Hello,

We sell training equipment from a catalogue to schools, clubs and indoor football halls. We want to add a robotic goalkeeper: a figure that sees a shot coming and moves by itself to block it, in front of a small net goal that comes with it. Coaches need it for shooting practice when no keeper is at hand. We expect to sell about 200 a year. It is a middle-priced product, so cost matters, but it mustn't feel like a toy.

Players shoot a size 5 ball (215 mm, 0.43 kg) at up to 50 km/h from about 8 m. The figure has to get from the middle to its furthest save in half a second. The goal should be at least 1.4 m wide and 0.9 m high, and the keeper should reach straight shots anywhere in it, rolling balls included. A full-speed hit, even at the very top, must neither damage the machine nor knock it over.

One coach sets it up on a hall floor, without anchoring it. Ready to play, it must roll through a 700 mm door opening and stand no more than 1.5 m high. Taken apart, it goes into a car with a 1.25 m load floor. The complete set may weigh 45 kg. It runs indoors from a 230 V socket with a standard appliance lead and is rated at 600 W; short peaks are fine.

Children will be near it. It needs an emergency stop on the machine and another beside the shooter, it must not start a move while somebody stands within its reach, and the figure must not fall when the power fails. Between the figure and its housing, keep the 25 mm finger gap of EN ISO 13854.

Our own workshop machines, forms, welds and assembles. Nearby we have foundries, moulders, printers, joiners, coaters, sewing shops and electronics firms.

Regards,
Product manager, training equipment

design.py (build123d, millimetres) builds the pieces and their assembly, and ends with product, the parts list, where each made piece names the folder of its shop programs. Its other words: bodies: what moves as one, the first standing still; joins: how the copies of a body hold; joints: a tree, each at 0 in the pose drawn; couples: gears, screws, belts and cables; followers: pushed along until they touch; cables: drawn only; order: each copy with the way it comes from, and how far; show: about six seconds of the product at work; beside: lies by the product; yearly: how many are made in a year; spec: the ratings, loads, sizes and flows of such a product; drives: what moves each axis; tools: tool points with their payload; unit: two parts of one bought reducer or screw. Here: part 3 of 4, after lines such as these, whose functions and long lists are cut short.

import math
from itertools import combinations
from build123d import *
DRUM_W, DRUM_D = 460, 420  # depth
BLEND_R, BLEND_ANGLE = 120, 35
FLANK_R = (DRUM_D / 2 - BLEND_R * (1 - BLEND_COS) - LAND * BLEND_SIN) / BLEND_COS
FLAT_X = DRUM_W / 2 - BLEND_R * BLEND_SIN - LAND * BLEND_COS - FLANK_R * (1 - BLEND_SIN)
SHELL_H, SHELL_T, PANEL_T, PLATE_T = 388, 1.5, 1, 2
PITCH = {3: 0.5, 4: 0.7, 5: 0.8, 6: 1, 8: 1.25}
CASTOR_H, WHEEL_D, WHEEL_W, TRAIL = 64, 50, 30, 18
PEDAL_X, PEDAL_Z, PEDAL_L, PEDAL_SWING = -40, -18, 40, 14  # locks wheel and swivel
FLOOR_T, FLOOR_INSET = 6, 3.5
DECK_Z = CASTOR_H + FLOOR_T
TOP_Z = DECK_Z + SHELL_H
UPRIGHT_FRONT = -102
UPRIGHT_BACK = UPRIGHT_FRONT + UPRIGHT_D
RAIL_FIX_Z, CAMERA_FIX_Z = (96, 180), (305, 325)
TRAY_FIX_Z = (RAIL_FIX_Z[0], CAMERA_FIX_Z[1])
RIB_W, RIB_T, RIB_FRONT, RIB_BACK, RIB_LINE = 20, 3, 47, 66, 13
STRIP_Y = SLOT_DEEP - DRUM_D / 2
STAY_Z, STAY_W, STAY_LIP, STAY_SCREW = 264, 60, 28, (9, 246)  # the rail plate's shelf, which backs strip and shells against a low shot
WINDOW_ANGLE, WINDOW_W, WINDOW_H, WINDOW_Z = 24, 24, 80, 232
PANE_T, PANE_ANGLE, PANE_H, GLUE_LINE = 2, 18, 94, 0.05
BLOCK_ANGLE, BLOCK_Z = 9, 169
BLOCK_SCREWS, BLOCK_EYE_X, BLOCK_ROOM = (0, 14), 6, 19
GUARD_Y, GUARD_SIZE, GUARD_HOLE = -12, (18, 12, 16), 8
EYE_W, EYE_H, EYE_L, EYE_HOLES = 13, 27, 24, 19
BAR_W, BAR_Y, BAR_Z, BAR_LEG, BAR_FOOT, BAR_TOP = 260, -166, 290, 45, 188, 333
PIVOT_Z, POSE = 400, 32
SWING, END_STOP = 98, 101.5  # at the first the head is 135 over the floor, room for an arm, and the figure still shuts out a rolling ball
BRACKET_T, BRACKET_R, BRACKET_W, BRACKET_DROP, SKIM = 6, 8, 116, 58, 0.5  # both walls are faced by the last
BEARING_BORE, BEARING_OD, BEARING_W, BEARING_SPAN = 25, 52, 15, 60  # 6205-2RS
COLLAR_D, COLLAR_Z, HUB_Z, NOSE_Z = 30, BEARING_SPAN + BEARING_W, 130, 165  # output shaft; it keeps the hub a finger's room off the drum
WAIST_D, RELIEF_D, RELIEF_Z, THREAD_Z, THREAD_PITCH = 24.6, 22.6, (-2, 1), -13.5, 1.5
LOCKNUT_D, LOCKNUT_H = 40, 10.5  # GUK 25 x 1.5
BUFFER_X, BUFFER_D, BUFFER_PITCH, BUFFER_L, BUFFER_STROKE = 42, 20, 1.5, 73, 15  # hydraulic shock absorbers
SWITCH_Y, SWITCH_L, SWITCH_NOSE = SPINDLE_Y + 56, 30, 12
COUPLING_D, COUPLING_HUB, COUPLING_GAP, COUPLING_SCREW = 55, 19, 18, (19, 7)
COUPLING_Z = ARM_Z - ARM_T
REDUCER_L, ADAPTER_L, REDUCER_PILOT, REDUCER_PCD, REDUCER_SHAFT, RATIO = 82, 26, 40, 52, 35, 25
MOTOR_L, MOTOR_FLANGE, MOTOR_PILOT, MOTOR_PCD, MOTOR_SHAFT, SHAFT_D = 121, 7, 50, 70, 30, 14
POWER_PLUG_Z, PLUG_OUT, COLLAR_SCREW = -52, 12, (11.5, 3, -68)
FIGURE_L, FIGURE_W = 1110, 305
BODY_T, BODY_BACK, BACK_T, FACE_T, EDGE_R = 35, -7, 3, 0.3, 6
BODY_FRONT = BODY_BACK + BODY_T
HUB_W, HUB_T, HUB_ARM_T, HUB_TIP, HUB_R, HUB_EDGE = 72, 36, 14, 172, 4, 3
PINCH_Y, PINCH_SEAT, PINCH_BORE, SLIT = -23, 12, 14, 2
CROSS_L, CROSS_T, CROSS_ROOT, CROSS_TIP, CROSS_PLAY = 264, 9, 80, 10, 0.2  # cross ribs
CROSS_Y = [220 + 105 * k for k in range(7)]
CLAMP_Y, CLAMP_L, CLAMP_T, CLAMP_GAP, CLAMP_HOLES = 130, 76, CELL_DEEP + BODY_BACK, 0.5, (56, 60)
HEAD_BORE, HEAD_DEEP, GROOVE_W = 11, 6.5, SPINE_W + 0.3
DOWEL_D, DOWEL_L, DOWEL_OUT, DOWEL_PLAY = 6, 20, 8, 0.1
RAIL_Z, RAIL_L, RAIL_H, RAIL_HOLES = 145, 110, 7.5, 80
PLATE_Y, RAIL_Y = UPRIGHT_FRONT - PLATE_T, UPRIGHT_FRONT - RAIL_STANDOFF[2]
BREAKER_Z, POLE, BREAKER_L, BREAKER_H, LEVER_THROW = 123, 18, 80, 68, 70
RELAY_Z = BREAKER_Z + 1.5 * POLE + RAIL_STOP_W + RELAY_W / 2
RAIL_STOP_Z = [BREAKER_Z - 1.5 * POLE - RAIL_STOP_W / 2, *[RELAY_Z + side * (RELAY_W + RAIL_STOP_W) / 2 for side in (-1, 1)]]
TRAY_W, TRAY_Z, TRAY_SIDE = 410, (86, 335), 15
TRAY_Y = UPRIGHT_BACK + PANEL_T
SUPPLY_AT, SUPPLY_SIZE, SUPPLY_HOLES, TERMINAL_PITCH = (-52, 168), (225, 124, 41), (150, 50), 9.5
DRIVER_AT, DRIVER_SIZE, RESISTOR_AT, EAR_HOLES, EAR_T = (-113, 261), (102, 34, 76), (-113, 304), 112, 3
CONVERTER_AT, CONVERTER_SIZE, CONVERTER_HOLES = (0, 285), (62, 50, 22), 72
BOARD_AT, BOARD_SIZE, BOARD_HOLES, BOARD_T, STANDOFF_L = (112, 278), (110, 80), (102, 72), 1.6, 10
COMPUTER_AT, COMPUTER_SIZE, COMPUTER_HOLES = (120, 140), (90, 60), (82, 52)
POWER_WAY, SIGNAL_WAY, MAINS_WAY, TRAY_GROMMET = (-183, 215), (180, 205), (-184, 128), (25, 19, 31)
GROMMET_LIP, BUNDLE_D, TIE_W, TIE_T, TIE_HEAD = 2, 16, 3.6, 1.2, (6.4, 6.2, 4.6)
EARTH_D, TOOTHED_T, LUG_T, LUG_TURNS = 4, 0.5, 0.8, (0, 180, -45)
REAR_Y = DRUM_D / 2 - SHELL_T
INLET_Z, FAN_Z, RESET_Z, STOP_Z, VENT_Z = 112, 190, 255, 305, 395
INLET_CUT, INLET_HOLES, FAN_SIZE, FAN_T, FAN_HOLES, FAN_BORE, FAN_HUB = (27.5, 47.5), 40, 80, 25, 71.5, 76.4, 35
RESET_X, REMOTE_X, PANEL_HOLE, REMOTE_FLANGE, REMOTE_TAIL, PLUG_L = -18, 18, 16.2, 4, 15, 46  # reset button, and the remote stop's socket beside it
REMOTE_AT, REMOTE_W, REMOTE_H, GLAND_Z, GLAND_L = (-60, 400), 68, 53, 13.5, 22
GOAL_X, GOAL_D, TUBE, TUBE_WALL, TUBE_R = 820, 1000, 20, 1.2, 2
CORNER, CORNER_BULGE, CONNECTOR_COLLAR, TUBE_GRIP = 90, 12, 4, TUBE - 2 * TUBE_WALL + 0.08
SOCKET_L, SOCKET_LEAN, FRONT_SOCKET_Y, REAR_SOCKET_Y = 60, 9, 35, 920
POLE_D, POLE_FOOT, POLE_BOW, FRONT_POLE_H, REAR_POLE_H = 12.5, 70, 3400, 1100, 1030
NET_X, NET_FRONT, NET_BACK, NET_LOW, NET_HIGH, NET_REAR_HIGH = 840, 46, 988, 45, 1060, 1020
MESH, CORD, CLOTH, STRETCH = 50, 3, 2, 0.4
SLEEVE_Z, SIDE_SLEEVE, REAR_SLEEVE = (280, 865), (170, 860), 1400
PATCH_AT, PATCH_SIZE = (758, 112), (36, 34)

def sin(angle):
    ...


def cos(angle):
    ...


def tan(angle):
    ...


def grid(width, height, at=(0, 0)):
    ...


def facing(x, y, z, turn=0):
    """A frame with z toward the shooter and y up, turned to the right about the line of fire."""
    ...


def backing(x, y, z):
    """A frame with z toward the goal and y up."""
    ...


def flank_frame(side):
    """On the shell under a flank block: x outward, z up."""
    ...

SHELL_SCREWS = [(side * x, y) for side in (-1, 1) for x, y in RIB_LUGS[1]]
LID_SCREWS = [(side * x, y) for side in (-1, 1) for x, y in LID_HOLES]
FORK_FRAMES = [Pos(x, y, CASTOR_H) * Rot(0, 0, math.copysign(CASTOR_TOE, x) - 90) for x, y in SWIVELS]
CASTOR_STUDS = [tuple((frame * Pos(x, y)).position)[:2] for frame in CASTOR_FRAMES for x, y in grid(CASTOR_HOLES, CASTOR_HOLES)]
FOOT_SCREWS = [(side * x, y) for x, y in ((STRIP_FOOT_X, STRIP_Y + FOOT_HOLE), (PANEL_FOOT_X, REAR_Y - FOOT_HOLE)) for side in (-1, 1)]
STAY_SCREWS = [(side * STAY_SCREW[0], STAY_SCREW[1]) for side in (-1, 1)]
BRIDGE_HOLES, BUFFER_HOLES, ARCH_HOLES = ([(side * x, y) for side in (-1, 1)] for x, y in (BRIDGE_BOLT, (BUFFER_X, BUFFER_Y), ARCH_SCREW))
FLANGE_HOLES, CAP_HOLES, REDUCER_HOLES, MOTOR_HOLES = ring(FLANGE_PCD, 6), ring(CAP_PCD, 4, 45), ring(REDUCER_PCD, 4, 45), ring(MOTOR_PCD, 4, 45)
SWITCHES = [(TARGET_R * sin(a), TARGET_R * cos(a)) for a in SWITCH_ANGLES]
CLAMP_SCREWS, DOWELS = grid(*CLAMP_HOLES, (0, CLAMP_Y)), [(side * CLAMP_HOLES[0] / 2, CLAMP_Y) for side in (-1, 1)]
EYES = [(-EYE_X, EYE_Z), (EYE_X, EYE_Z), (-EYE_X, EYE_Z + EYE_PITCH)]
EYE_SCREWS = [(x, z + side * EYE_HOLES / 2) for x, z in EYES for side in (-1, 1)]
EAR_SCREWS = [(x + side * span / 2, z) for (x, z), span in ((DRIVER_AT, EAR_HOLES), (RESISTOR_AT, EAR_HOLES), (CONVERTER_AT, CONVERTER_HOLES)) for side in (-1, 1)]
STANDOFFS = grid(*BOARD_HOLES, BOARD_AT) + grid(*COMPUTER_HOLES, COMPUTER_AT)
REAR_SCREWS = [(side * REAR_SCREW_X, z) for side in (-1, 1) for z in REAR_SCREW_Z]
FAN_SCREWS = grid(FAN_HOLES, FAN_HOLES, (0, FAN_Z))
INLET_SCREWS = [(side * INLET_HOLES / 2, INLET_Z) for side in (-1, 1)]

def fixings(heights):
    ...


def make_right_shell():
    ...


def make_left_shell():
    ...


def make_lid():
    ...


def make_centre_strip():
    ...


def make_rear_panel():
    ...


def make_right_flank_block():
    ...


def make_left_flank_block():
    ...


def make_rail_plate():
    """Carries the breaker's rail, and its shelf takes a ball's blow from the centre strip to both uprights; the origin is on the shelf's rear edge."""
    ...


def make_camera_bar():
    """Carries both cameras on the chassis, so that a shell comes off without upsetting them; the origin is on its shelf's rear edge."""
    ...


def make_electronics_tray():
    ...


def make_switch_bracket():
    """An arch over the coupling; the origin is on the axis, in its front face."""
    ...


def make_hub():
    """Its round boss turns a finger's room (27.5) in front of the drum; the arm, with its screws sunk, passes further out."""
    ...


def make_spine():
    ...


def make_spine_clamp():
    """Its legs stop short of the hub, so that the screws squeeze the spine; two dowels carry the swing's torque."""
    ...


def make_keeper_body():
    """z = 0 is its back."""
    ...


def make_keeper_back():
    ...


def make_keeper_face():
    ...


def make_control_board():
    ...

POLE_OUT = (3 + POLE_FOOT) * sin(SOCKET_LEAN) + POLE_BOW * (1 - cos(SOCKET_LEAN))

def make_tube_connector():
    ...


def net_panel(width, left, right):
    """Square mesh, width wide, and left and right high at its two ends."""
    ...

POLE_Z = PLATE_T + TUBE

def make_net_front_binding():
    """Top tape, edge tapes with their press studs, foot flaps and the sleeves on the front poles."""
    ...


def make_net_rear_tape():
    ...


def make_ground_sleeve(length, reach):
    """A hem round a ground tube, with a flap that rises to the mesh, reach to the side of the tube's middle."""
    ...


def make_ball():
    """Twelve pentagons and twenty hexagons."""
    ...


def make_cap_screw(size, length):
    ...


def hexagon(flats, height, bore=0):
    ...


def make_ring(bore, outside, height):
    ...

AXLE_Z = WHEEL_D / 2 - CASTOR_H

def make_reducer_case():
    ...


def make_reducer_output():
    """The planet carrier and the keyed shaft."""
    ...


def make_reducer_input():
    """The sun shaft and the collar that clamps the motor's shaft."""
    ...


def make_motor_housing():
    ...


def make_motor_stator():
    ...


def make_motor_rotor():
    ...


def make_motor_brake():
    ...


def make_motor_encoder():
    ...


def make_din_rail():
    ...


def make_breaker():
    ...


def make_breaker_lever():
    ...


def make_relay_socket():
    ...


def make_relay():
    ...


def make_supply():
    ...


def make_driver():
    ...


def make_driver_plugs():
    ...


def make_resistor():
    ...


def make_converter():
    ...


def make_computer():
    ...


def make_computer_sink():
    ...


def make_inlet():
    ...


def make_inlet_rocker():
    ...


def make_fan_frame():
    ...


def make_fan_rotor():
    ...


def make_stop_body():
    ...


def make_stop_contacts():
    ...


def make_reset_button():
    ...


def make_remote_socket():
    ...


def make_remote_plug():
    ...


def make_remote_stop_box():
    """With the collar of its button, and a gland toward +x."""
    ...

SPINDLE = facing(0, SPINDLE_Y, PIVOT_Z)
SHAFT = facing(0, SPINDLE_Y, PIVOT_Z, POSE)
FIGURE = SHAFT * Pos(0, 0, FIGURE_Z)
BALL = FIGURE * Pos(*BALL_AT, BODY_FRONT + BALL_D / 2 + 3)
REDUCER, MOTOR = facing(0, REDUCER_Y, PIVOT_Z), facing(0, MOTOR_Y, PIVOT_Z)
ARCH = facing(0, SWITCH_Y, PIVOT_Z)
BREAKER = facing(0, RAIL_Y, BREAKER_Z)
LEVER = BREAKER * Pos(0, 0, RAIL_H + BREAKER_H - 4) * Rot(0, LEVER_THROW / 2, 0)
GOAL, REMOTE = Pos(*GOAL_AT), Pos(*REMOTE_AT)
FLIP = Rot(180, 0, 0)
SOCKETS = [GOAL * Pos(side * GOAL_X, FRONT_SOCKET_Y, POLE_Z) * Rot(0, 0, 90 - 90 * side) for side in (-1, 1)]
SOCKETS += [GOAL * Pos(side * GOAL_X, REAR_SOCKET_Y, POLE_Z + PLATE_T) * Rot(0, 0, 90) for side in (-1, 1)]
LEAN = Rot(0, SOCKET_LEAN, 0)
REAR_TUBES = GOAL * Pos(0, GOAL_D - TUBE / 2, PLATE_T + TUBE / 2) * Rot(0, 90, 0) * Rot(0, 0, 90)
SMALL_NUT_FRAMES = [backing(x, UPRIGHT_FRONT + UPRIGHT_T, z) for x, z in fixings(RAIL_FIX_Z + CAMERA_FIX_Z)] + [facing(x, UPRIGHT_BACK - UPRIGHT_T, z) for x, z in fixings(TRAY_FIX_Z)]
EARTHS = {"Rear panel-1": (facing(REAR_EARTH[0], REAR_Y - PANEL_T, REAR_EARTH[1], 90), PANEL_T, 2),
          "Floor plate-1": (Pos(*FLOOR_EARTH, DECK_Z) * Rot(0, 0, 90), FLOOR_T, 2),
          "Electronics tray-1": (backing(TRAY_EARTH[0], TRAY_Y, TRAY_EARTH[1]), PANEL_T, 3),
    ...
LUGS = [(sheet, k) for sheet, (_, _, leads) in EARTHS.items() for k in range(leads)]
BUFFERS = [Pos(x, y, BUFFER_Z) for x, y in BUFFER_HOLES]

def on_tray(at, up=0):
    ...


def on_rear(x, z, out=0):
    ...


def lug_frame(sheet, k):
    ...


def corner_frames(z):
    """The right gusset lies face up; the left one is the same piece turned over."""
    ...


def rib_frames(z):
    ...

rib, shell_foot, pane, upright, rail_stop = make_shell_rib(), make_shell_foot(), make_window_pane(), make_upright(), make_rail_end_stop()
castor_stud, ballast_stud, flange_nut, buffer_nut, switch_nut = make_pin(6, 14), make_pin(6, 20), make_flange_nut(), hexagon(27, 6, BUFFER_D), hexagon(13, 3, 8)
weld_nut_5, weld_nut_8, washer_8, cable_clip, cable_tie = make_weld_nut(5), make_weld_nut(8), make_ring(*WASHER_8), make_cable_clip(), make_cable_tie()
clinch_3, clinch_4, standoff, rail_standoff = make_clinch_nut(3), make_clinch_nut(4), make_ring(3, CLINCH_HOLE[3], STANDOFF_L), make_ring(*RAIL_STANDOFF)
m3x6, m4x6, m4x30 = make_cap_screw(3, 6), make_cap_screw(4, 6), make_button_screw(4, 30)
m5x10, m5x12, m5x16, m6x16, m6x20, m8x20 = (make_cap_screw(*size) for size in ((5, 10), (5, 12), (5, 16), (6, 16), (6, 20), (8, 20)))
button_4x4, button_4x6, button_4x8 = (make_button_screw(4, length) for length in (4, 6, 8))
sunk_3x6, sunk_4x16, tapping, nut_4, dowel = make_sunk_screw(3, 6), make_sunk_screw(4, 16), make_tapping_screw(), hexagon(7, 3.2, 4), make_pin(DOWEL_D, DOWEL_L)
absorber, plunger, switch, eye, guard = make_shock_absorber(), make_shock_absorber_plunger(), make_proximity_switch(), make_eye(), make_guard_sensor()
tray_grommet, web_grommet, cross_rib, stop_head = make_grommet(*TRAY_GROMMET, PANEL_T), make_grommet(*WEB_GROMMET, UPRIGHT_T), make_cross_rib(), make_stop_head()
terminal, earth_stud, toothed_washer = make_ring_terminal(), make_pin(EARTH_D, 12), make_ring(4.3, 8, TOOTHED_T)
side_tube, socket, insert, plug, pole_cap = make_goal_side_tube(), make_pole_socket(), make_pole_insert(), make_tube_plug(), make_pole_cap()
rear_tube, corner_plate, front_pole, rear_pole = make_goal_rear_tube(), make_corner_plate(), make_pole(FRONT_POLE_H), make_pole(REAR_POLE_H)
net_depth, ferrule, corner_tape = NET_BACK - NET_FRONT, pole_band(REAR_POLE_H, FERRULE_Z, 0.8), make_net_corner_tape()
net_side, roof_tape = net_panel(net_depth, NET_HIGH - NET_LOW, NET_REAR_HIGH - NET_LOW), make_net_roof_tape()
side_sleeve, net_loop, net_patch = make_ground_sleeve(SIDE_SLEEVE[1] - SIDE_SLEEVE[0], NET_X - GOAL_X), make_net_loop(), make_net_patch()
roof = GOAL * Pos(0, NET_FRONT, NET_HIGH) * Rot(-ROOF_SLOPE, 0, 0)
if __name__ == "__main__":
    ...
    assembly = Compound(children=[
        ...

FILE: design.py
        *[SHAFT * backing(*COUPLING_SCREW, COUPLING_Z - COUPLING_HUB / 2 - z) * m6x20 for z in (0, COUPLING_HUB + COUPLING_GAP)],  # Coupling screw
        REDUCER * make_reducer_case(),  # Reducer case-1
        REDUCER * Rot(0, 0, -POSE) * make_reducer_output(),  # Reducer output-1
        REDUCER * make_reducer_input(),  # Reducer input-1
        REDUCER * backing(*COLLAR_SCREW) * make_cap_screw(4, 12),  # Collar screw-1
        *[REDUCER * Pos(x, y, BRACKET_T - SKIM) * m5x12 for x, y in REDUCER_HOLES],  # Reducer screw
        MOTOR * make_motor_housing(),  # Motor housing-1
        MOTOR * make_motor_stator(),  # Motor stator-1
        MOTOR * make_motor_rotor(),  # Motor rotor-1
        MOTOR * make_motor_brake(),  # Motor brake-1
        MOTOR * make_motor_encoder(),  # Motor encoder-1
        *[MOTOR * Pos(x, y, -MOTOR_FLANGE) * FLIP * m5x16 for x, y in MOTOR_HOLES],  # Motor screw
        *[place * absorber for place in BUFFERS],  # Shock absorber
        *[place * plunger for place in BUFFERS],  # Shock absorber plunger
        *[Pos(x, y, PIVOT_Z - BRACKET_DROP - BRACKET_T) * FLIP * buffer_nut for x, y in BUFFER_HOLES],  # Shock absorber nut
        Pos(0, SWITCH_Y, PIVOT_Z) * make_switch_bracket(),  # Switch bracket-1
        *[Pos(x, y, PIVOT_Z - BRACKET_DROP + PLATE_T) * m4x6 for x, y in ARCH_HOLES],  # Switch bracket screw
        *[ARCH * Pos(x, y) * switch for x, y in SWITCHES],  # Proximity switch
        *[ARCH * Pos(x, y, z) * switch_nut for z in (0, -PLATE_T - 3) for x, y in SWITCHES],  # Switch nut
        SHAFT * Pos(0, 0, HUB_Z) * make_hub(),  # Hub-1
        SHAFT * Pos(PINCH_SEAT, PINCH_Y, HUB_Z + HUB_T / 2) * Rot(0, 90, 0) * make_cap_screw(8, 35),  # Pinch screw-1
        *[FIGURE * Pos(x, y, DOWEL_OUT - DOWEL_L) * dowel for x, y in DOWELS],  # Dowel
        FIGURE * make_spine(),  # Spine-1
        *[FIGURE * facing(0, y + CROSS_T / 2, BODY_BACK) * cross_rib for y in CROSS_Y],  # Cross rib
        FIGURE * Pos(0, CLAMP_Y) * make_spine_clamp(),  # Spine clamp-1
        *[FIGURE * Pos(x, y, HEAD_DEEP - HUB_ARM_T) * FLIP * m6x20 for x, y in CLAMP_SCREWS],  # Clamp screw
        FIGURE * Pos(0, 0, BODY_BACK) * make_keeper_body(),  # Keeper body-1
        FIGURE * Pos(0, 0, BODY_BACK - BACK_T) * make_keeper_back(),  # Keeper back-1
        FIGURE * Pos(0, 0, BODY_FRONT) * make_keeper_face(),  # Keeper face-1
        Pos(0, UPRIGHT_FRONT, STAY_Z) * make_rail_plate(),  # Rail plate-1
        *[facing(x, PLATE_Y, z) * m5x10 for x, z in fixings(RAIL_FIX_Z)],  # Rail plate screw
        *[facing(0, UPRIGHT_FRONT, RAIL_Z + side * RAIL_HOLES / 2) * rail_standoff for side in (-1, 1)],  # Rail standoff
        *[backing(x, STRIP_Y + PANEL_T + PLATE_T, z) * clinch_4 for x, z in STAY_SCREWS],  # Stay nut
        facing(0, RAIL_Y, RAIL_Z) * make_din_rail(),  # Mounting rail-1
        *[facing(0, RAIL_Y - 1, RAIL_Z + side * RAIL_HOLES / 2) * button_4x6 for side in (-1, 1)],  # Rail screw
        BREAKER * make_breaker(),  # Breaker-1
        LEVER * make_breaker_lever(),  # Breaker lever-1

        facing(0, RAIL_Y, RELAY_Z) * make_relay_socket(),  # Stop relay socket-1
        facing(0, RAIL_Y - 30, RELAY_Z) * make_relay(),  # Stop relay-1
        *[facing(0, RAIL_Y, z) * rail_stop for z in RAIL_STOP_Z],  # Rail end stop
        Pos(0, UPRIGHT_FRONT, BAR_Z) * make_camera_bar(),  # Camera bar-1
        *[facing(x, PLATE_Y, z) * m5x10 for x, z in fixings(CAMERA_FIX_Z)],  # Camera bar screw
        *[facing(x, BAR_Y, z) * eye for x, z in EYES[:2]],  # Camera
        facing(EYES[2][0], BAR_Y, EYES[2][1]) * eye,  # Range finder-1
        *[backing(x, BAR_Y + PLATE_T, z) * m3x6 for x, z in EYE_SCREWS],  # Camera screw
        Pos(0, UPRIGHT_BACK, TRAY_Z[0]) * make_electronics_tray(),  # Electronics tray-1
        *[on_tray(at) * m5x10 for at in fixings(TRAY_FIX_Z)],  # Tray screw
        *[on_tray(at, -PANEL_T) * FLIP * clinch_3 for at in EAR_SCREWS],  # Tray nut
        *[on_tray(at, -PANEL_T) * standoff for at in STANDOFFS],  # Standoff
        *[place * Pos(0, 0, -sheet) * earth_stud for place, sheet, _ in EARTHS.values()],  # Earth stud
        *[lug_frame(*lug) * terminal for lug in LUGS],  # Earth terminal
        *[place * Pos(0, 0, leads * LUG_T) * toothed_washer for place, _, leads in EARTHS.values()],  # Earth washer
        *[place * Pos(0, 0, leads * LUG_T + TOOTHED_T) * nut_4 for place, _, leads in EARTHS.values()],  # Earth nut
        *[on_tray(at) * tray_grommet for at in (POWER_WAY, SIGNAL_WAY, MAINS_WAY)],  # Tray grommet
        *[Pos(x, TRAY_Y + GROMMET_LIP + TIE_HEAD[1] / 2, z) * cable_tie for x, z in (POWER_WAY, SIGNAL_WAY)],  # Cable tie
        on_tray(SUPPLY_AT) * make_supply(),  # Power supply-1
        *[on_tray(at, -PANEL_T) * FLIP * button_4x4 for at in grid(*SUPPLY_HOLES, SUPPLY_AT)],  # Supply screw
        on_tray(DRIVER_AT) * make_driver(),  # Servo driver-1
        on_tray(DRIVER_AT, DRIVER_SIZE[2]) * make_driver_plugs(),  # Servo driver plugs-1
        on_tray(RESISTOR_AT) * make_resistor(),  # Braking resistor-1
        on_tray(CONVERTER_AT) * make_converter(),  # Converter-1
        *[on_tray(at, EAR_T) * m3x6 for at in EAR_SCREWS],  # Unit screw
        on_tray(BOARD_AT, STANDOFF_L - PANEL_T) * make_control_board(),  # Control board-1
        on_tray(COMPUTER_AT, STANDOFF_L - PANEL_T) * make_computer(),  # Computer-1
        on_tray(COMPUTER_AT, STANDOFF_L - PANEL_T + BOARD_T) * make_computer_sink(),  # Computer heat sink-1
        *[on_tray(at, STANDOFF_L - PANEL_T + BOARD_T) * m3x6 for at in STANDOFFS],  # Board screw
        Pos(0, STRIP_Y, DECK_Z) * make_centre_strip(),  # Centre strip-1
        Pos(0, REAR_Y, DECK_Z) * Rot(0, 0, 180) * make_rear_panel(),  # Rear panel-1
        *[facing(x, STRIP_Y, z) * button_4x6 for x, z in STAY_SCREWS],  # Stay screw
        *[Pos(x, y, DECK_Z + PANEL_T) * button_4x6 for x, y in FOOT_SCREWS],  # Foot screw
        *[on_rear(x, z, -PANEL_T) * FLIP * clinch_4 for x, z in REAR_SCREWS],  # Rear nut
        on_rear(0, INLET_Z) * make_inlet(),  # Inlet-1
        on_rear(0, INLET_Z + 14) * make_inlet_rocker(),  # Inlet rocker-1
        *[on_rear(x, z, -PANEL_T) * FLIP * clinch_3 for x, z in INLET_SCREWS],  # Inlet nut
        *[on_rear(x, z, 3) * sunk_3x6 for x, z in INLET_SCREWS],  # Inlet screw
        on_rear(0, FAN_Z, -PANEL_T) * FLIP * make_fan_frame(),  # Fan frame-1
        on_rear(0, FAN_Z, -PANEL_T) * FLIP * make_fan_rotor(),  # Fan rotor-1
        *[on_rear(x, z) * m4x30 for x, z in FAN_SCREWS],  # Fan screw
        *[on_rear(x, z, -PANEL_T - FAN_T) * FLIP * nut_4 for x, z in FAN_SCREWS],  # Fan nut
        on_rear(0, STOP_Z) * make_stop_body(),  # Stop button body-1
        on_rear(0, STOP_Z) * stop_head,  # Stop button head-1
        on_rear(0, STOP_Z, -PANEL_T - 6) * make_ring(22, 29, 6),  # Stop button nut-1
        on_rear(0, STOP_Z, -13) * make_stop_contacts(),  # Stop button contacts-1
        on_rear(RESET_X, RESET_Z) * make_reset_button(),  # Reset button-1
        on_rear(RESET_X, RESET_Z, -PANEL_T - 3) * hexagon(18, 3, 16),  # Reset button nut-1
        on_rear(REMOTE_X, RESET_Z) * make_remote_socket(),  # Remote socket-1
        on_rear(REMOTE_X, RESET_Z, -PANEL_T - 3) * hexagon(19, 3, 16),  # Remote socket nut-1
        on_rear(REMOTE_X, RESET_Z, REMOTE_FLANGE) * make_remote_plug(),  # Remote plug-1
        REMOTE * make_remote_stop_box(),  # Remote stop box-1
        REMOTE * Pos(0, 0, REMOTE_H) * stop_head,  # Remote stop head-1
        Pos(0, 0, DECK_Z) * make_left_shell(),  # Left shell-1
        Pos(0, 0, DECK_Z) * make_right_shell(),  # Right shell-1
        *[place * rib for place in rib_frames(TOP_Z - RIB_T)],  # Shell rib
        *[place * shell_foot for place in rib_frames(DECK_Z)],  # Shell foot
        *[Pos(x, y, TOP_Z - RIB_T) * FLIP * clinch_4 for x, y in LID_SCREWS],  # Lid nut
        *[Pos(side * FLAT_X, BLEND_R - DRUM_D / 2, WINDOW_Z) * Rot(0, 0, side * WINDOW_ANGLE - 90 - PANE_ANGLE / 2) * pane for side in (-1, 1)],  # Window pane
        flank_frame(-1) * make_left_flank_block(),  # Left flank block-1
        flank_frame(1) * make_right_flank_block(),  # Right flank block-1
        *[flank_frame(side) * Pos(0, side * GUARD_Y) * guard for side in (-1, 1)],  # Guard sensor
        *[flank_frame(side) * Pos(-SHELL_T - (y + 2.75) ** 2 / (2 * FLANK_R), side * y) * Rot(0, -90, 0) * tapping for side in (-1, 1) for y in BLOCK_SCREWS],  # Block screw
        *[Pos(x, y, DECK_Z + RIB_T) * button_4x8 for x, y in SHELL_SCREWS],  # Shell screw
        *[on_rear(x, z, SHELL_T) * button_4x6 for x, z in REAR_SCREWS],  # Rear screw
        Pos(0, 0, TOP_Z) * make_lid(),  # Lid-1
        *[Pos(x, y, TOP_Z + PLATE_T) * button_4x8 for x, y in LID_SCREWS],  # Lid screw
        *[GOAL * backing(side * GOAL_X, 0, PLATE_T + TUBE / 2) * side_tube for side in (-1, 1)],  # Goal side tube
        *[REAR_TUBES * turn * Pos(0, 0, CONNECTOR_COLLAR / 2) * rear_tube for turn in (FLIP, Rot())],  # Goal rear tube
        REAR_TUBES * make_tube_connector(),  # Tube connector-1
        *[place * corner_plate for z in (0, POLE_Z) for place in corner_frames(z)],  # Corner plate
        *[place * LEAN * socket for place in SOCKETS],  # Pole socket
        *[GOAL * end(side * GOAL_X, y, PLATE_T + TUBE / 2) * plug for end, y in ((facing, 0), (backing, GOAL_D)) for side in (-1, 1)],  # Tube plug
        *[place * LEAN * Pos(0, 0, SOCKET_L) * insert for place in SOCKETS],  # Pole insert
        *[place * front_pole for place in SOCKETS[:2]],  # Front pole
        *[place * rear_pole for place in SOCKETS[2:]],  # Rear pole
        *[place * ferrule for place in SOCKETS[2:]],  # Pole ferrule
        *[place * Pos(POLE_OUT, 0, z) * pole_cap for place, z in zip(SOCKETS, (FRONT_POLE_H, FRONT_POLE_H, REAR_POLE_H, REAR_POLE_H))],  # Pole cap
        GOAL * make_net_front_binding(),  # Net front binding-1
        *[GOAL * Location(Plane((x, NET_FRONT, NET_LOW), x_dir=(0, 1, 0), z_dir=(1, 0, 0))) * net_side for x in (-NET_X - CORD, NET_X)],  # Net side
        GOAL * facing(-NET_X, NET_BACK + CORD, NET_LOW) * net_panel(2 * NET_X, NET_REAR_HIGH - NET_LOW, NET_REAR_HIGH - NET_LOW),  # Net back-1
        roof * Pos(-NET_X, 0) * net_panel(2 * NET_X, net_depth, net_depth),  # Net roof-1
        *[roof * Pos(side * (NET_X - CLOTH / 2), net_depth / 2) * roof_tape for side in (-1, 1)],  # Net roof tape
        GOAL * facing(0, NET_BACK, NET_REAR_HIGH) * make_net_rear_tape(),  # Net rear tape-1
        *[GOAL * facing(side * (NET_X + REAR_SLEEVE / 2) / 2, NET_BACK, NET_LOW) * corner_tape for side in (-1, 1)],  # Net corner tape
        *[GOAL * facing(side * PATCH_AT[0], NET_BACK, PATCH_AT[1]) * net_patch for side in (-1, 1)],  # Net patch
        *[place * Pos(POLE_OUT, 0, REAR_POLE_H) * net_loop for place in SOCKETS[2:]],  # Net loop
        *[GOAL * end(side * GOAL_X, sum(SIDE_SLEEVE) / 2, PLATE_T + TUBE / 2) * side_sleeve for end, side in ((backing, -1), (facing, 1))],  # Net side sleeve
        REAR_TUBES * make_ground_sleeve(REAR_SLEEVE - 30, NET_BACK - GOAL_D + TUBE / 2),  # Net rear sleeve-1
        BALL * make_ball(),  # Ball-1
    ])


# ======== Product

def copies(name, count, first=1):
    return [f"{name}-{k}" for k in range(first, first + count)]


def made(name, material, finish, **words):
    return {name: {"folder": name.lower().replace(" ", "_"), "material": material, "finish": finish, **words}}


def bought(sold_as, material, finish, grams, *threads, **words):
    return {"bought": sold_as, "material": material, "finish": finish, "grams": grams, **({"threads": list(threads)} if threads else {}), **words}


def thread(male, d, pitch, z0, z1, at=(0, 0)):
    return {"male": male, "d": d, "pitch": pitch, "from": [*at, z0], "to": [*at, z1]}


def pinch_thread(size, across, z, length):
    return {"male": False, "d": size, "pitch": PITCH[size], "from": [across, -1, z], "to": [across, -length, z]}


def put(names, way, travel=60):
    return {"put": [names] if isinstance(names, str) else names, "from": list(way), "travel": travel}


def each(names, way, travel=60):
    return [put(name, way, travel) for name in names]


def point(place):
    return list(place.position)


def axis_of(place):
    return list(place.z_axis.direction)


BLUE, GREY, WHITE, CLOTH_BLUE = "#323884 paint", "#4a4048 paint", "white paint", "#1261be plastic"
SERVO = "brushless servo motor, 60 frame, 48 V 400 W, 1.27 N m, 3000 rpm, with 2500-line encoder and 24 V holding brake"
GEARBOX = "planetary reducer PLE60, two stages, 25:1, 40 N m, 15 arcmin"
COUPLING = "clamping jaw coupling 55 x 56, bores 20 and 14, keyed, 60 N m"
CASTOR = "swivel castor with a long brake pedal for wheel and swivel, plate 64 x 64, holes 48 x 48, 50 x 30 polyurethane, 80 kg"
BUFFER, SWITCH = "hydraulic shock absorber M20 x 1.5 x 73, stroke 15, 59 J, with a guided plunger for 15 degrees of side load", "inductive proximity switch M8 x 30, 24 V NPN, 2 mm, with two nuts"
CUT_OUT = "miniature circuit breaker, 3 poles, D6, 400 V, for 35 mm rail"
RELAY = "force-guided plug-in power relay, two make contacts bridged in series, 16 A at 60 V DC, one break contact, coil 24 V, with rail socket"
DRIVER, COMPUTER = "servo driver 24 to 70 V DC, 10 A, 30 A peak, step and direction, with braking chopper and inrush limiter", "single-board computer 90 x 60, 5 V 8 W, three USB, with heat sink"
INLET, FAN = "mains entry module: IEC 60320 C14 inlet, two-pole switch and 10 A fuse, 250 V", "axial fan 80 x 80 x 25, 24 V 2.4 W, 64 m3/h"
STOP, RESET = "emergency stop switch, mushroom 40, for a 22 mm hole, twist release, 2 NC 10 A", "stainless reset button for a 16 mm hole, momentary, 3 A"
REMOTE_STOP = "emergency stop station 68 x 68 x 53, mushroom 40, twist release, 2 NC 10 A, with gland and 10 m of four-core lead"
SOCKET = "circular panel socket M12, A-coded, 4 poles, 4 A, for a 16 mm hole, with nut"
JOINTED_POLE = "glass-fibre pole 12.5 x 1030, in two lengths with a steel ferrule"
NET = "goal net 1.8 x 1.1 m, 50 mm polyethylene mesh, sewn with polyester sleeves"

PIECES = {
    **made("Left shell", "aluminium 5052-H32", BLUE), **made("Right shell", "aluminium 5052-H32", BLUE), **made("Lid", "aluminium 5052-H32", BLUE),
    **made("Shell rib", "aluminium 5052-H32", BLUE), **made("Shell foot", "aluminium 5052-H32", BLUE),
    **made("Centre strip", "steel DC01", GREY), **made("Rear panel", "steel DC01", GREY), **made("Window pane", "PC", "#101014 clear"),
    **made("Left flank block", "PA12", "white plastic"), **made("Right flank block", "PA12", "white plastic"),
    **made("Floor plate", "structural steel S355", GREY), **made("Upright", "structural steel S355", GREY), **made("Bridge", "structural steel S355", GREY), **made("Ballast", "mild steel S235", GREY),
    **made("Rail plate", "aluminium 5052-H32", "black paint"), **made("Camera bar", "aluminium 5052-H32", "black paint"), **made("Electronics tray", "galvanised steel DX51D", "zinc steel"),
    **made("Drive bracket", "structural steel S355", "zinc steel"), **made("Bearing housing", "aluminium 6061-T6", "aluminium"), **made("Bearing cap", "aluminium 6061-T6", "aluminium"),
    **made("Output shaft", "alloy steel 42CrMo4", "zinc steel", threads=[thread(True, BEARING_BORE, THREAD_PITCH, THREAD_Z, RELIEF_Z[0])]),
    **made("Inner spacer", "mild steel S235", "bright steel"), **made("Outer spacer", "aluminium 6061-T6", "aluminium"), **made("Stop arm", "structural steel S355", "zinc steel"),
    **made("Switch bracket", "mild steel S235", "zinc steel"), **made("Hub", "aluminium 6061-T6", "aluminium"),
    **made("Spine clamp", "aluminium 6061-T6", "aluminium"), **made("Cross rib", "plywood", "birch"),
    **made("Keeper body", "foam", "white plastic"), **made("Keeper back", "foam", "white plastic"),  # closed-cell EVA
    **made("Keeper face", "PET", "white plastic"), **made("Control board", "FR4", "green plastic"),
    **made("Goal side tube", "mild steel S235", WHITE), **made("Goal rear tube", "mild steel S235", WHITE), **made("Pole socket", "mild steel S235", WHITE),
    **made("Corner plate", "mild steel S235", WHITE),
    "Spine": bought("pull-wound glass-fibre tube 40 x 15 x 2.5, 915 long, epoxy, with plies at 0 and 45 degrees, 650 MPa in bending", "glass fibre", "white plastic", 430),
    "Castor plate": bought(CASTOR, "zinc steel", "brass", 110), "Castor fork": bought(CASTOR, "steel", "black paint", 115),
    "Castor wheel": bought(CASTOR, "polyurethane", "#3593c4 plastic", 70), "Castor pedal": bought(CASTOR, "steel", "black paint", 31),
    "Castor stud": {"bought": "STUD M6x14", "finish": "brass"},
    **{name: bought("serrated flange nut M6, class 8, zinc plated, DIN 6923", "steel", "brass", 3.8, thread(False, 6, 1, 0, 6)) for name in ("Castor nut", "Ballast nut")},
    "Cable tie": bought("cable tie 3.6 x 140, nylon, 180 N", "PA6", "white plastic", 0.7, flexible=True),
    "Cable clip": bought("self-adhesive cable clip 20 x 20, for two 3 mm leads", "PA6", "white plastic", 1.2),
    "Weld nut": bought("hexagon weld nut DIN 929 M8", "mild steel S235", GREY, 5, thread(False, 8, 1.25, 0, 6.5)),
    "Small weld nut": bought("hexagon weld nut DIN 929 M5", "mild steel S235", GREY, 1.8, thread(False, 5, 0.8, 0, 4)),
    "Shaft seal": bought("rotary shaft seal 30 x 47 x 7, type A, nbr", "rubber", "black rubber", 16),
    "Bearing outer ring": {"bought": "BEARING 6205"}, "Bearing inner ring": {"bought": "BEARING 6205"},
    "Locknut": bought("self-locking slotted shaft nut GUK M25 x 1.5, with nylon insert", "steel", "zinc steel", 42, thread(False, BEARING_BORE, THREAD_PITCH, 0, LOCKNUT_H)),
    "Hub key": bought("parallel key DIN6885 A 8 x 7 x 28, steel C45", "steel C45", "bright steel", 11.5),
    "Coupling key": bought("parallel key DIN6885 A 6 x 6 x 36, steel C45", "steel C45", "bright steel", 9.8),
    "Coupling shaft hub": bought(COUPLING, "aluminium", "aluminium", 130, pinch_thread(6, -COUPLING_SCREW[0], -COUPLING_HUB / 2, 19)),
    "Coupling reducer hub": bought(COUPLING, "aluminium", "aluminium", 140, pinch_thread(6, COUPLING_SCREW[0], -COUPLING_HUB / 2, 19)),
    "Coupling spider": bought(COUPLING, "polyurethane", "red plastic", 18),
    "Reducer case": bought(GEARBOX, "steel", "blackened steel", 750, *[thread(False, 5, 0.8, 0, -10, at) for at in REDUCER_HOLES], *[thread(False, 5, 0.8, -REDUCER_L, 12 - REDUCER_L, at) for at in MOTOR_HOLES]),
    "Reducer output": bought(GEARBOX, "steel", "bright steel", 220), "Reducer input": bought(GEARBOX, "steel", "bright steel", 180, pinch_thread(4, COLLAR_SCREW[0], COLLAR_SCREW[2], 11)),
    "Motor housing": bought(SERVO, "aluminium", "black paint", 430), "Motor stator": bought(SERVO, "steel", "copper", 520), "Motor rotor": bought(SERVO, "steel", "bright steel", 340),
    "Motor brake": bought(SERVO, "steel", "zinc steel", 240), "Motor encoder": bought(SERVO, "PA6", "dark grey plastic", 60),
    "Shock absorber": bought(BUFFER, "steel", "blackened steel", 130, thread(True, BUFFER_D, BUFFER_PITCH, 0, 6 - BUFFER_L)), "Shock absorber plunger": bought(BUFFER, "steel", "chrome", 18),
    "Shock absorber nut": bought("thin hexagon nut M20 x 1.5, 27 across flats", "steel", "zinc steel", 15, thread(False, BUFFER_D, BUFFER_PITCH, 0, 6)),
    "Proximity switch": bought(SWITCH, "nickel brass", "nickel", 12, thread(True, 8, 1, SWITCH_NOSE - SWITCH_L, SWITCH_NOSE)),
    "Switch nut": bought("thin hexagon nut M8 x 1, 13 across flats", "nickel brass", "nickel", 2, thread(False, 8, 1, 0, 3)),
    "Mounting rail": bought("top-hat rail EN 60715, 35 x 7.5 x 110", "zinc steel", "zinc steel", 38),
    "Rail end stop": bought("screwless end stop for 35 mm rail, 6 wide, with a steel claw", "PA6", "black plastic", 4),
    "Breaker": bought(CUT_OUT, "PA6", "#ece6dc plastic", 310), "Breaker lever": bought(CUT_OUT, "PA6", "#f0301c plastic", 10),
    "Stop relay socket": bought(RELAY, "PA6", "black plastic", 55), "Stop relay": bought(RELAY, "PC", "#55584f plastic", 60),
    "Camera": bought("global-shutter camera head 13 x 27 x 24, 200 frames a second, USB, 5 V 1 W", "aluminium", "#3c3634 plastic", 20, *[thread(False, 3, 0.5, 0, 6, (0, s * EYE_HOLES / 2)) for s in (-1, 1)]),
    "Range finder": bought("time-of-flight ranging head 13 x 27 x 24, 8 m, USB, 5 V 0.5 W", "aluminium", "#3c3634 plastic", 20, *[thread(False, 3, 0.5, 0, 6, (0, s * EYE_HOLES / 2)) for s in (-1, 1)]),
    "Guard sensor": bought("60 GHz radar presence sensor 18 x 12 x 16, 1.5 m, field 150 x 120 degrees, switched output, lamp and socket, 5 V 0.1 W", "ABS", "black plastic", 4),
    "Earth terminal": bought("crimped ring lug for an M4 stud, 1.5 mm2", "copper", "tin", 0.8),
    "Earth washer": bought("toothed lock washer DIN 6797 A 4.3", "spring steel", "zinc steel", 0.1),
    "Tray grommet": bought("rubber grommet for a 25 mm hole, 25 x 19, 1 mm panel", "rubber", "black rubber", 2.7, flexible=True),
    "Web grommet": bought("rubber grommet for a 20 mm hole, 20 x 15, 3 mm panel", "rubber", "black rubber", 2.2, flexible=True),
    "Power supply": bought("enclosed power supply 48 V 600 W, 12.5 A, 25 A peak for 5 s, 225 x 124 x 41", "aluminium", "aluminium", 980, *[thread(False, 4, 0.7, 0, 4, at) for at in grid(*SUPPLY_HOLES)]),
    "Servo driver": bought(DRIVER, "aluminium", "black paint", 330), "Servo driver plugs": bought(DRIVER, "PA6", "green plastic", 30),
    "Braking resistor": bought("aluminium-clad braking resistor 5 ohm 60 W", "aluminium", "gold", 110),
    "Converter": bought("DC-DC converter 48 V to 24 V, 2 A, 48 W", "aluminium", "aluminium", 120),
    "Computer": bought(COMPUTER, "FR4", "green plastic", 45), "Computer heat sink": bought(COMPUTER, "aluminium", "black paint", 30),
    "Inlet": bought(INLET, "PA6", "black plastic", 28), "Inlet rocker": bought(INLET, "PC", "red plastic", 1.5),
    "Fan frame": bought(FAN, "PBT-GF30", "black plastic", 44), "Fan rotor": bought(FAN, "PBT-GF30", "dark grey plastic", 30),
    "Stop button body": bought(STOP, "PA6", "yellow plastic", 14, thread(True, 22, 1.5, -13, -0.5)), "Stop button head": bought(STOP, "PA6", "red plastic", 14),
    "Stop button nut": bought(STOP, "PA6", "grey plastic", 4, thread(False, 22, 1.5, 0, 6)), "Stop button contacts": bought(STOP, "PA6", "grey plastic", 28),
    "Reset button": bought(RESET, "stainless steel 304", "stainless steel", 16, thread(True, 16, 1, 0, -15)), "Reset button nut": bought(RESET, "nickel brass", "nickel", 2.4, thread(False, 16, 1, 0, 3)),
    "Remote socket": bought(SOCKET, "nickel brass", "nickel", 21, thread(True, 16, 1.5, 0, -REMOTE_TAIL), thread(False, 12, 1, REMOTE_FLANGE, -7)),
    "Remote socket nut": bought(SOCKET, "nickel brass", "nickel", 2.8, thread(False, 16, 1.5, 0, 3)),
    "Remote plug": bought("circular cable plug M12, A-coded, 4 poles, 4 A, straight", "PA6", "black plastic", 23, thread(True, 12, 1, 0, -8.5)),
    "Remote stop box": bought(REMOTE_STOP, "PC", "yellow plastic", 150), "Remote stop head": bought(REMOTE_STOP, "PA6", "red plastic", 14),
    "Tube plug": bought("tube end plug or cap, plug for tube 20 x 20 x 1-2", "polyethylene", "black plastic", 1.8),
    "Tube connector": bought("straight push-fit connector for square tube 20 x 20 x 1.2, with a steel core", "PA6", "black plastic", 60),
    "Pole insert": bought("square tube insert 20 x 20 with a 12.5 bore", "PA6", "black plastic", 10),
    "Front pole": bought("glass-fibre pole 12.5 x 1100", "glass fibre", "white plastic", 170), "Rear pole": bought(JOINTED_POLE, "glass fibre", "white plastic", 160),
    "Pole cap": bought("pole tip ferrule 12.5", "steel", "chrome", 20), "Pole ferrule": bought(JOINTED_POLE, "steel", "chrome", 20),
    "Net side": bought(NET, "fabric", "#e0a020 plastic", 50), "Net back": bought(NET, "fabric", "#e0a020 plastic", 85), "Net roof": bought(NET, "fabric", "#e0a020 plastic", 80),
    "Net front binding": bought(NET, "fabric", CLOTH_BLUE, 110), "Net roof tape": bought(NET, "fabric", CLOTH_BLUE, 15), "Net rear tape": bought(NET, "fabric", CLOTH_BLUE, 35),
    "Net corner tape": bought(NET, "fabric", CLOTH_BLUE, 3), "Net side sleeve": bought(NET, "fabric", CLOTH_BLUE, 35), "Net rear sleeve": bought(NET, "fabric", CLOTH_BLUE, 65),
    "Net loop": bought(NET, "fabric", CLOTH_BLUE, 2), "Net patch": bought(NET, "fabric", "black plastic", 1),
    "Ball": bought("football, size 5", "rubber", "white plastic", 430, prop=True),
    **{name: {"bought": size} for name, size in {
        "Ballast stud": "STUD M6x20", "Coupling screw": "ISO4762 M6x20", "Collar screw": "ISO4762 M4x12", "Bracket washer": "ISO7089 M8", "Bracket screw": "ISO4762 M8x20",
        "Housing screw": "ISO4762 M6x16", "Cap screw": "ISO10642 M4x16", "Switch target": "ISO4762 M6x12", "Reducer screw": "ISO4762 M5x12", "Motor screw": "ISO4762 M5x16",
        "Switch bracket screw": "ISO4762 M4x6", "Pinch screw": "ISO4762 M8x35", "Dowel": "ISO2338 6x20", "Clamp screw": "ISO4762 M6x20", "Rail plate screw": "ISO4762 M5x10",
        "Rail screw": "ISO7380 M4x6", "Camera bar screw": "ISO4762 M5x10", "Camera screw": "ISO4762 M3x6", "Tray screw": "ISO4762 M5x10", "Tray nut": "CLINCH M3",
        "Standoff": "STANDOFF M3x10", "Earth stud": "STUD M4x12", "Earth nut": "ISO4032 M4", "Supply screw": "ISO7380 M4x4", "Unit screw": "ISO4762 M3x6",
        "Board screw": "ISO4762 M3x6", "Foot screw": "ISO7380 M4x6", "Rear nut": "CLINCH M4", "Inlet nut": "CLINCH M3", "Inlet screw": "ISO10642 M3x6",
        "Fan screw": "ISO7380 M4x30", "Fan nut": "ISO4032 M4", "Block screw": "TAPPING 2.9x9.5", "Shell screw": "ISO7380 M4x8", "Rear screw": "ISO7380 M4x6",
        "Lid screw": "ISO7380 M4x8", "Lid nut": "CLINCH M4", "Rail standoff": "STANDOFF M4x18", "Stay nut": "CLINCH M4", "Stay screw": "ISO7380 M4x6"}.items()},
}

UP, DOWN, FRONT, BACK, LEFT, RIGHT = (0, 0, 1), (0, 0, -1), (0, -1, 0), (0, 1, 0), (-1, 0, 0), (1, 0, 0)
KEEPER_UP = (sin(POSE), 0, cos(POSE))
CASTOR_NAMES = ["front left", "front right", "rear left", "rear right"]
MOTOR_PARTS = ["Motor housing-1", "Motor stator-1", "Motor rotor-1", "Motor brake-1", "Motor encoder-1"]
NET_PARTS = ["Net front binding-1", *copies("Net side", 2), "Net back-1", "Net roof-1", *copies("Net roof tape", 2), "Net rear tape-1", *copies("Net corner tape", 2), *copies("Net side sleeve", 2), "Net rear sleeve-1",
             *copies("Net patch", 2), *copies("Net loop", 2)]
GOAL_PARTS = [*copies("Goal side tube", 2), *copies("Goal rear tube", 2), "Tube connector-1", *copies("Corner plate", 4), *copies("Pole socket", 4), *copies("Pole ferrule", 2),
              *copies("Tube plug", 4), *copies("Pole insert", 4), *copies("Front pole", 2), *copies("Rear pole", 2), *copies("Pole cap", 4), *NET_PARTS]
POLES = copies("Front pole", 2) + copies("Rear pole", 2)
CROSS_RIBS = copies("Cross rib", len(CROSS_Y))

BODIES = {
    "base": [],
    "keeper": ["Output shaft-1", *copies("Bearing inner ring", 2), "Inner spacer-1", "Locknut-1", "Hub key-1", "Coupling key-1", "Stop arm-1", "Switch target-1",
               "Coupling shaft hub-1", "Coupling spider-1", "Coupling reducer hub-1", *copies("Coupling screw", 2), "Reducer output-1", "Hub-1", "Pinch screw-1", *copies("Dowel", 2), "Spine-1", "Spine clamp-1",
               *copies("Clamp screw", 4), *CROSS_RIBS, "Keeper body-1", "Keeper back-1", "Keeper face-1"],
    "rotor": ["Motor rotor-1", "Reducer input-1", "Collar screw-1"],
    **{f"{name} {part}": [f"Castor {part}-{k}"] for part in ("fork", "wheel", "pedal") for k, name in enumerate(CASTOR_NAMES, 1)},
    "breaker lever": ["Breaker lever-1"], "stop button": ["Stop button head-1"], "remote stop button": ["Remote stop head-1"],
    "left plunger": ["Shock absorber plunger-1"], "right plunger": ["Shock absorber plunger-2"],
}

JOINTS = [
    {"name": "swing", "type": "hinge", "on": "base", "moves": "keeper", "at": point(SPINDLE), "axis": BACK, "range": [-SWING - POSE, SWING - POSE]},
    {"name": "motor rotor", "type": "hinge", "on": "base", "moves": "rotor", "at": point(MOTOR), "axis": BACK},
    *[{"name": f"{name} swivel", "type": "hinge", "on": "base", "moves": f"{name} fork", "at": point(place), "axis": UP} for name, place in zip(CASTOR_NAMES, FORK_FRAMES)],
    *[{"name": f"{name} wheel", "type": "hinge", "on": f"{name} fork", "moves": f"{name} wheel", "at": point(place * Pos(-TRAIL, 0, AXLE_Z)), "axis": axis_of(place * facing(0, 0, 0))}
      for name, place in zip(CASTOR_NAMES, FORK_FRAMES)],
    *[{"name": f"{name} brake", "type": "hinge", "on": f"{name} fork", "moves": f"{name} pedal", "at": point(place * Pos(PEDAL_X, 0, PEDAL_Z)), "axis": axis_of(place * facing(0, 0, 0)),
       "range": [0, PEDAL_SWING], "holds_by": [f"Castor pedal-{k}", f"Castor fork-{k}"]} for k, (name, place) in enumerate(zip(CASTOR_NAMES, FORK_FRAMES), 1)],
    {"name": "breaker", "type": "hinge", "on": "base", "moves": "breaker lever", "at": point(LEVER), "axis": DOWN, "range": [0, LEVER_THROW], "holds_by": ["Breaker lever-1", "Breaker-1"]},
    *[{"name": f"{name} shock absorber", "type": "slide", "on": "base", "moves": f"{name} plunger", "at": point(place), "axis": DOWN, "range": [0, BUFFER_STROKE]}
      for name, place in zip(("left", "right"), BUFFERS)],
    {"name": "stop", "type": "slide", "on": "base", "moves": "stop button", "at": point(on_rear(0, STOP_Z, 39)), "axis": FRONT, "range": [0, 5], "holds_by": ["Stop button head-1", "Stop button body-1"]},
    {"name": "remote stop", "type": "slide", "on": "base", "moves": "remote stop button", "at": point(REMOTE * Pos(0, 0, REMOTE_H + 39)), "axis": DOWN, "range": [0, 5],
     "holds_by": ["Remote stop head-1", "Remote stop box-1"]},
]

EARTH_STUDS = dict(zip(EARTHS, copies("Earth stud", len(EARTHS))))
SMALL_NUTS = [(name, 1 + (place.position.X > 0), place) for name, place in zip(copies("Small weld nut", len(SMALL_NUT_FRAMES)), SMALL_NUT_FRAMES)]
CLINCHED = {"Floor plate-1": copies("Castor stud", 16) + copies("Ballast stud", 4), "Electronics tray-1": copies("Tray nut", 6) + copies("Standoff", 8),
            "Rear panel-1": copies("Rear nut", 6) + copies("Inlet nut", 2), "Rail plate-1": copies("Rail standoff", 2) + copies("Stay nut", 2),
            "Shell rib-1": copies("Lid nut", 2), "Shell rib-2": copies("Lid nut", 2, 3)}

# Every thread without a locking nut or a toothed washer is set with medium threadlocker, but for those in plastic; it is not listed as a join
JOINS = [
    # Self-clinching nuts, studs and standoffs: the sheet flows into their undercuts, which are drawn plain
    *[[name, sheet, "press"] for sheet, names in CLINCHED.items() for name in names], *[[stud, sheet, "press"] for sheet, stud in EARTH_STUDS.items()],
    *[[name, other, "weld"] for name in copies("Upright", 2) for other in ("Floor plate-1", "Bridge-1")],  # MAG fillets
    *[[name, "Floor plate-1", "glue"] for name in copies("Cable clip", 2)],

    *[[name, ("Upright-1", "Upright-2", "Bridge-1")[k // 2], "weld"] for k, name in enumerate(copies("Weld nut", 6))], *[[name, f"Upright-{k}", "weld"] for name, k, _ in SMALL_NUTS],  # projection welds
    *[[name, ("Left shell-1", "Right shell-1")[k % 2], "weld"] for k, name in enumerate(copies("Shell rib", 2) + copies("Shell foot", 2))],  # TIG stitches
    ["Window pane-1", "Left shell-1", "glue"], ["Window pane-2", "Right shell-1", "glue"], ["Guard sensor-1", "Left flank block-1", "glue"], ["Guard sensor-2", "Right flank block-1", "glue"],
    ["Shaft seal-1", "Bearing cap-1", "press"],  # its rubber jacket is 0.2 over the bore and its lip grips the shaft; both are drawn as fitted
    *[[name, "Output shaft-1", "press"] for name in copies("Bearing inner ring", 2)],
    ["Hub-1", "Output shaft-1", "clamp"], ["Coupling shaft hub-1", "Output shaft-1", "clamp"], ["Coupling reducer hub-1", "Reducer output-1", "clamp"], ["Reducer input-1", "Motor rotor-1", "clamp"],
    *[[name, "Hub-1", "press"] for name in copies("Dowel", 2)],
    *[[name, "Keeper body-1", "glue"] for name in ("Spine-1", "Spine clamp-1", *CROSS_RIBS, "Keeper back-1", "Keeper face-1")], *[[name, "Spine-1", "glue"] for name in CROSS_RIBS],
    ["Computer heat sink-1", "Computer-1", "glue"], ["Breaker-1", "Mounting rail-1", "snap"], ["Stop relay socket-1", "Mounting rail-1", "snap"],
    *[[name, "Mounting rail-1", "snap"] for name in copies("Rail end stop", 3)],
    *[[name, "Electronics tray-1", "snap"] for name in copies("Tray grommet", 3)], *[[name, f"Upright-{k}", "snap"] for name, k in zip(copies("Web grommet", 3), (1, 2, 2))],
    *[[name, f"Goal side tube-{k}", "weld"] for k in (1, 2) for name in (f"Goal rear tube-{k}", f"Corner plate-{k}", f"Corner plate-{k + 2}", f"Pole socket-{k}")],
    *[[name, f"Corner plate-{k + 2}", "weld"] for k in (1, 2) for name in (f"Goal rear tube-{k}", f"Pole socket-{k + 2}")],
    # Connector, plugs and inserts hold by ribs, which are drawn plain; the poles are pushed in by hand and jam by their bow
    *[["Tube connector-1", name, "press"] for name in copies("Goal rear tube", 2)],
    *[[name, f"Goal side tube-{1 + k % 2}", "press"] for k, name in enumerate(copies("Tube plug", 4))],
    *[join for k, pole in enumerate(POLES, 1) for join in ([f"Pole insert-{k}", f"Pole socket-{k}", "press"], [pole, f"Pole insert-{k}", "press"], [f"Pole cap-{k}", pole, "crimp"])],
]


def castor_step(k):
    """A nut on the wheel's side of its castor comes from beside the fork."""
    name, fork = f"Castor nut-{k + 1}", FORK_FRAMES[k // 4]
    at = (fork.inverse() * Pos(*CASTOR_STUDS[k])).position
    if at.X < -TRAIL:
        outward = Vector(CASTOR_STUDS[k]) - Vector(fork.position.X, fork.position.Y)
        return {"put": [name], "path": [[0, 0, -6], list(outward * 2)]}
    return put(name, DOWN, 80)


def earth_steps(sheet):
    """The stud is pressed in from the far side; lugs, toothed washer and nut follow."""
    way, k = Vector(axis_of(EARTHS[sheet][0])), list(EARTHS).index(sheet) + 1
    lugs = [f"Earth terminal-{n}" for n, lug in enumerate(LUGS, 1) if lug[0] == sheet]
    return [put(EARTH_STUDS[sheet], -way, 20), *each([*lugs, f"Earth washer-{k}", f"Earth nut-{k}"], way, 20)]


def upright_steps(k):
    nuts = [put(name, axis_of(place), 20) for name, upright, place in SMALL_NUTS if upright == k]
    return {"group": f"upright {k}", "steps": [{"put": [f"Upright-{k}"]}, put(copies("Weld nut", 2, 2 * k - 1), BACK, 20), *nuts]}


def shell_steps(name, k, side):
    out, rib = Vector(side * cos(BLOCK_ANGLE), -sin(BLOCK_ANGLE), 0), f"Shell rib-{k}"
    stud, *lugs = earth_steps(rib)
    lugs = [{"put": step["put"], "path": [[0, 0, -12], [-side * DRUM_W, 0, 0]]} for step in lugs]
    return {"group": f"{name} shell", "steps": [
        {"put": [f"{name.title()} shell-1"]}, put(f"Shell foot-{k}", DOWN),
        {"group": f"{name} rib", "steps": [{"put": [rib]}, put(CLINCHED[rib], DOWN, 20), stud]}, put(f"@{name} rib", UP), *lugs,
        put(f"Window pane-{k}", (-side * sin(WINDOW_ANGLE), cos(WINDOW_ANGLE), 0), 30),
        {"group": f"{name} block", "steps": [{"put": [f"{name.title()} flank block-1"]}, put(f"Guard sensor-{k}", -out, 30)]}, put(f"@{name} block", out, 30),
        put(copies("Block screw", 2, 2 * k - 1), -out, 30)]}


def goal_side_steps(k):
    return {"group": f"goal side {k}", "steps": [
        {"put": [f"Goal side tube-{k}"]}, put(f"Goal rear tube-{k}", UP), put(f"Corner plate-{k}", DOWN), put(f"Corner plate-{k + 2}", UP), put([f"Pole socket-{k}", f"Pole socket-{k + 2}"], UP),
        put(f"Tube plug-{k}", FRONT), put(f"Tube plug-{k + 2}", BACK), *[put(f"Pole insert-{n}", axis_of(SOCKETS[n - 1] * LEAN)) for n in (k, k + 2)]]}


ORDER = [
    {"put": ["Floor plate-1"]}, put(CLINCHED["Floor plate-1"], UP, 50),
    {"group": "tower", "steps": [{"put": ["Bridge-1"]}, put(copies("Weld nut", 2, 5), DOWN, 20), upright_steps(1), put("@upright 1", LEFT), upright_steps(2), put("@upright 2", RIGHT)]},
    put("@tower", UP),
    *[step for sheet in ("Floor plate-1", "Upright-1", "Upright-2") for step in earth_steps(sheet)], put("Web grommet-1", LEFT, 20), put(copies("Web grommet", 2, 2), RIGHT, 20),
    *[put([f"Castor {part}-{k}" for part in ("plate", "fork", "wheel", "pedal")], DOWN) for k in (1, 2, 3, 4)],
    *[castor_step(k) for k in range(len(CASTOR_STUDS))], put(copies("Cable clip", 2), UP), put("Ballast-1", DOWN), put(copies("Ballast nut", 4), DOWN),
    {"group": "spindle", "steps": [
        {"put": ["Output shaft-1"]}, put(["Bearing inner ring-2", "Bearing outer ring-2"], BACK, 150), *each(["Inner spacer-1", "Outer spacer-1"], BACK, 130),
        put(["Bearing inner ring-1", "Bearing outer ring-1"], BACK, 90), put("Locknut-1", BACK, 70), put("Bearing housing-1", BACK, 150),
        {"group": "cap", "steps": [{"put": ["Bearing cap-1"]}, put("Shaft seal-1", BACK, 20)]}, put("@cap", FRONT, 95), put(copies("Cap screw", 4), FRONT),
        put(["Hub key-1", "Coupling key-1"], KEEPER_UP, 10)]},
    {"group": "switches", "steps": [{"put": ["Switch bracket-1"]}, put(copies("Proximity switch", 3), BACK, 30), put(copies("Switch nut", 3), FRONT, 20), put(copies("Switch nut", 3, 4), BACK, 25)]},
    {"group": "arm", "steps": [{"put": ["Stop arm-1"]}, put("Switch target-1", BACK, 20)]},
    {"group": "drive", "steps": [
        {"put": ["Drive bracket-1"]}, put(["Reducer case-1", "Reducer output-1", "Reducer input-1"], BACK), put(copies("Reducer screw", 4), FRONT, 30),
        *[put([f"Shock absorber-{k}", f"Shock absorber plunger-{k}"], UP, 170) for k in (1, 2)], put(copies("Shock absorber nut", 2), DOWN),
        put(["Coupling shaft hub-1", "Coupling spider-1", "Coupling reducer hub-1"], FRONT, 110),
        put("@switches", UP, 120), put(copies("Switch bracket screw", 2), UP), put("@arm", UP, 100), put("@spindle", FRONT, 80), put(copies("Housing screw", 6), FRONT, 30),
        put(copies("Coupling screw", 2), KEEPER_UP), put(MOTOR_PARTS, BACK), put(copies("Motor screw", 4), BACK, 130), put("Collar screw-1", UP)]},
    put("@drive", UP, 170), *[put(copies(name, 4), FRONT) for name in ("Bracket washer", "Bracket screw")], *[put(copies(name, 2, 5), UP, 130) for name in ("Bracket washer", "Bracket screw")],
    {"group": "tray", "steps": [
        {"put": ["Electronics tray-1"]}, put(CLINCHED["Electronics tray-1"] + copies("Tray grommet", 3), FRONT, 20), *earth_steps("Electronics tray-1"),
        put("Power supply-1", BACK), put(copies("Supply screw", 4), FRONT), put(["Servo driver-1", "Servo driver plugs-1"], BACK), put(["Braking resistor-1", "Converter-1", "Control board-1"], BACK),
        put(["Computer-1", "Computer heat sink-1"], BACK), put(copies("Unit screw", 6) + copies("Board screw", 8), BACK)]},
    put("@tray", BACK, 260), put(copies("Tray screw", 4), BACK),
    {"group": "rail plate", "steps": [{"put": ["Rail plate-1"]}, put(CLINCHED["Rail plate-1"], BACK, 30)]},
    put("@rail plate", FRONT), put("Mounting rail-1", FRONT), put(copies("Rail plate screw", 4) + copies("Rail screw", 2), FRONT),
    put(["Breaker-1", "Breaker lever-1"], FRONT), put(["Stop relay socket-1", "Stop relay-1"], FRONT), put(copies("Rail end stop", 3), FRONT),
    {"group": "cameras", "steps": [{"put": ["Camera bar-1"]}, put([*copies("Camera", 2), "Range finder-1"], FRONT), put(copies("Camera screw", 6), BACK, 20)]},
    put("@cameras", FRONT, 120), put(copies("Camera bar screw", 4), FRONT), {"put": copies("Cable tie", 2), "in_place": "tied"},
    {"group": "strip", "steps": [{"put": ["Centre strip-1"]}, *earth_steps("Centre strip-1")]}, put("@strip", FRONT, 80), put(copies("Stay screw", 2), FRONT),
    {"group": "rear", "steps": [
        {"put": ["Rear panel-1"]}, put(CLINCHED["Rear panel-1"], FRONT, 20), *earth_steps("Rear panel-1"),
        put(["Inlet-1", "Inlet rocker-1"], BACK), put(copies("Inlet screw", 2), BACK),
        put(["Fan frame-1", "Fan rotor-1"], FRONT), put(copies("Fan screw", 4), BACK), put(copies("Fan nut", 4), FRONT, 20), put(["Stop button body-1", "Stop button head-1"], BACK),
        put("Stop button nut-1", FRONT), put("Stop button contacts-1", FRONT), put(["Reset button-1", "Remote socket-1"], BACK), put(["Reset button nut-1", "Remote socket nut-1"], FRONT)]},
    put("@rear", BACK), put(copies("Foot screw", 4), UP, SHELL_H),
    *[step for name, k, side in (("left", 1, -1), ("right", 2, 1)) for step in (shell_steps(name, k, side), {"put": [f"@{name} shell"], "path": [[0, 0, FLOOR_T + 0.5], [side * 260, 0, 0]]})],
    put(copies("Shell screw", 8), UP, SHELL_H), put(copies("Rear screw", 6), BACK),
    {"group": "lid", "steps": [{"put": ["Lid-1"]}, *earth_steps("Lid-1")]}, put("@lid", UP), put(copies("Lid screw", 4), UP), put("Remote plug-1", BACK), put(["Remote stop box-1", "Remote stop head-1"], UP),
    {"group": "hub", "steps": [{"put": ["Hub-1"]}, put(copies("Dowel", 2), FRONT, 25)]}, put("@hub", FRONT), put("Pinch screw-1", (cos(POSE), 0, -sin(POSE))),
    {"group": "frame", "steps": [{"put": ["Spine-1"]}, *[put(name, KEEPER_UP, FIGURE_L - y) for name, y in zip(CROSS_RIBS, CROSS_Y)]]},
    {"group": "figure", "steps": [{"put": ["Keeper body-1"]}, *each(["Spine clamp-1", "@frame", "Keeper back-1"], BACK), put("Keeper face-1", FRONT)]},
    put("@figure", FRONT), put(copies("Clamp screw", 4), BACK, 30),
    goal_side_steps(1), put("@goal side 1", LEFT, 150), put("Tube connector-1", RIGHT), goal_side_steps(2), put("@goal side 2", RIGHT, 150),
    *[put([pole, *ferrule], axis_of(place * LEAN), 80) for pole, ferrule, place in zip(POLES, ([], [], ["Pole ferrule-1"], ["Pole ferrule-2"]), SOCKETS)], put(copies("Pole cap", 4), UP),
    {"put": NET_PARTS, "in_place": "tied"}, put("Ball-1", FRONT, 300),
]


def lead(d, colour, *corners):
    """One lead of the harness; its corners are rounded to 3.5 diameters."""
    corners = [Vector(c) for c in corners]
    ways = [(b - a).normalized() for a, b in zip(corners, corners[1:])]
    through = [(corners[0], ways[0])]
    for corner, before, after in zip(corners[1:], ways, ways[1:]):
        reach = 3.5 * d * tan(before.get_angle(after) / 2)
        through += [(corner - before * reach, before), (corner + after * reach, after)]
    through.append((corners[-1], ways[-1]))
    return {"d": d, "finish": f"{colour} rubber", "through": [["base", list(at), list(way)] for at, way in through]}
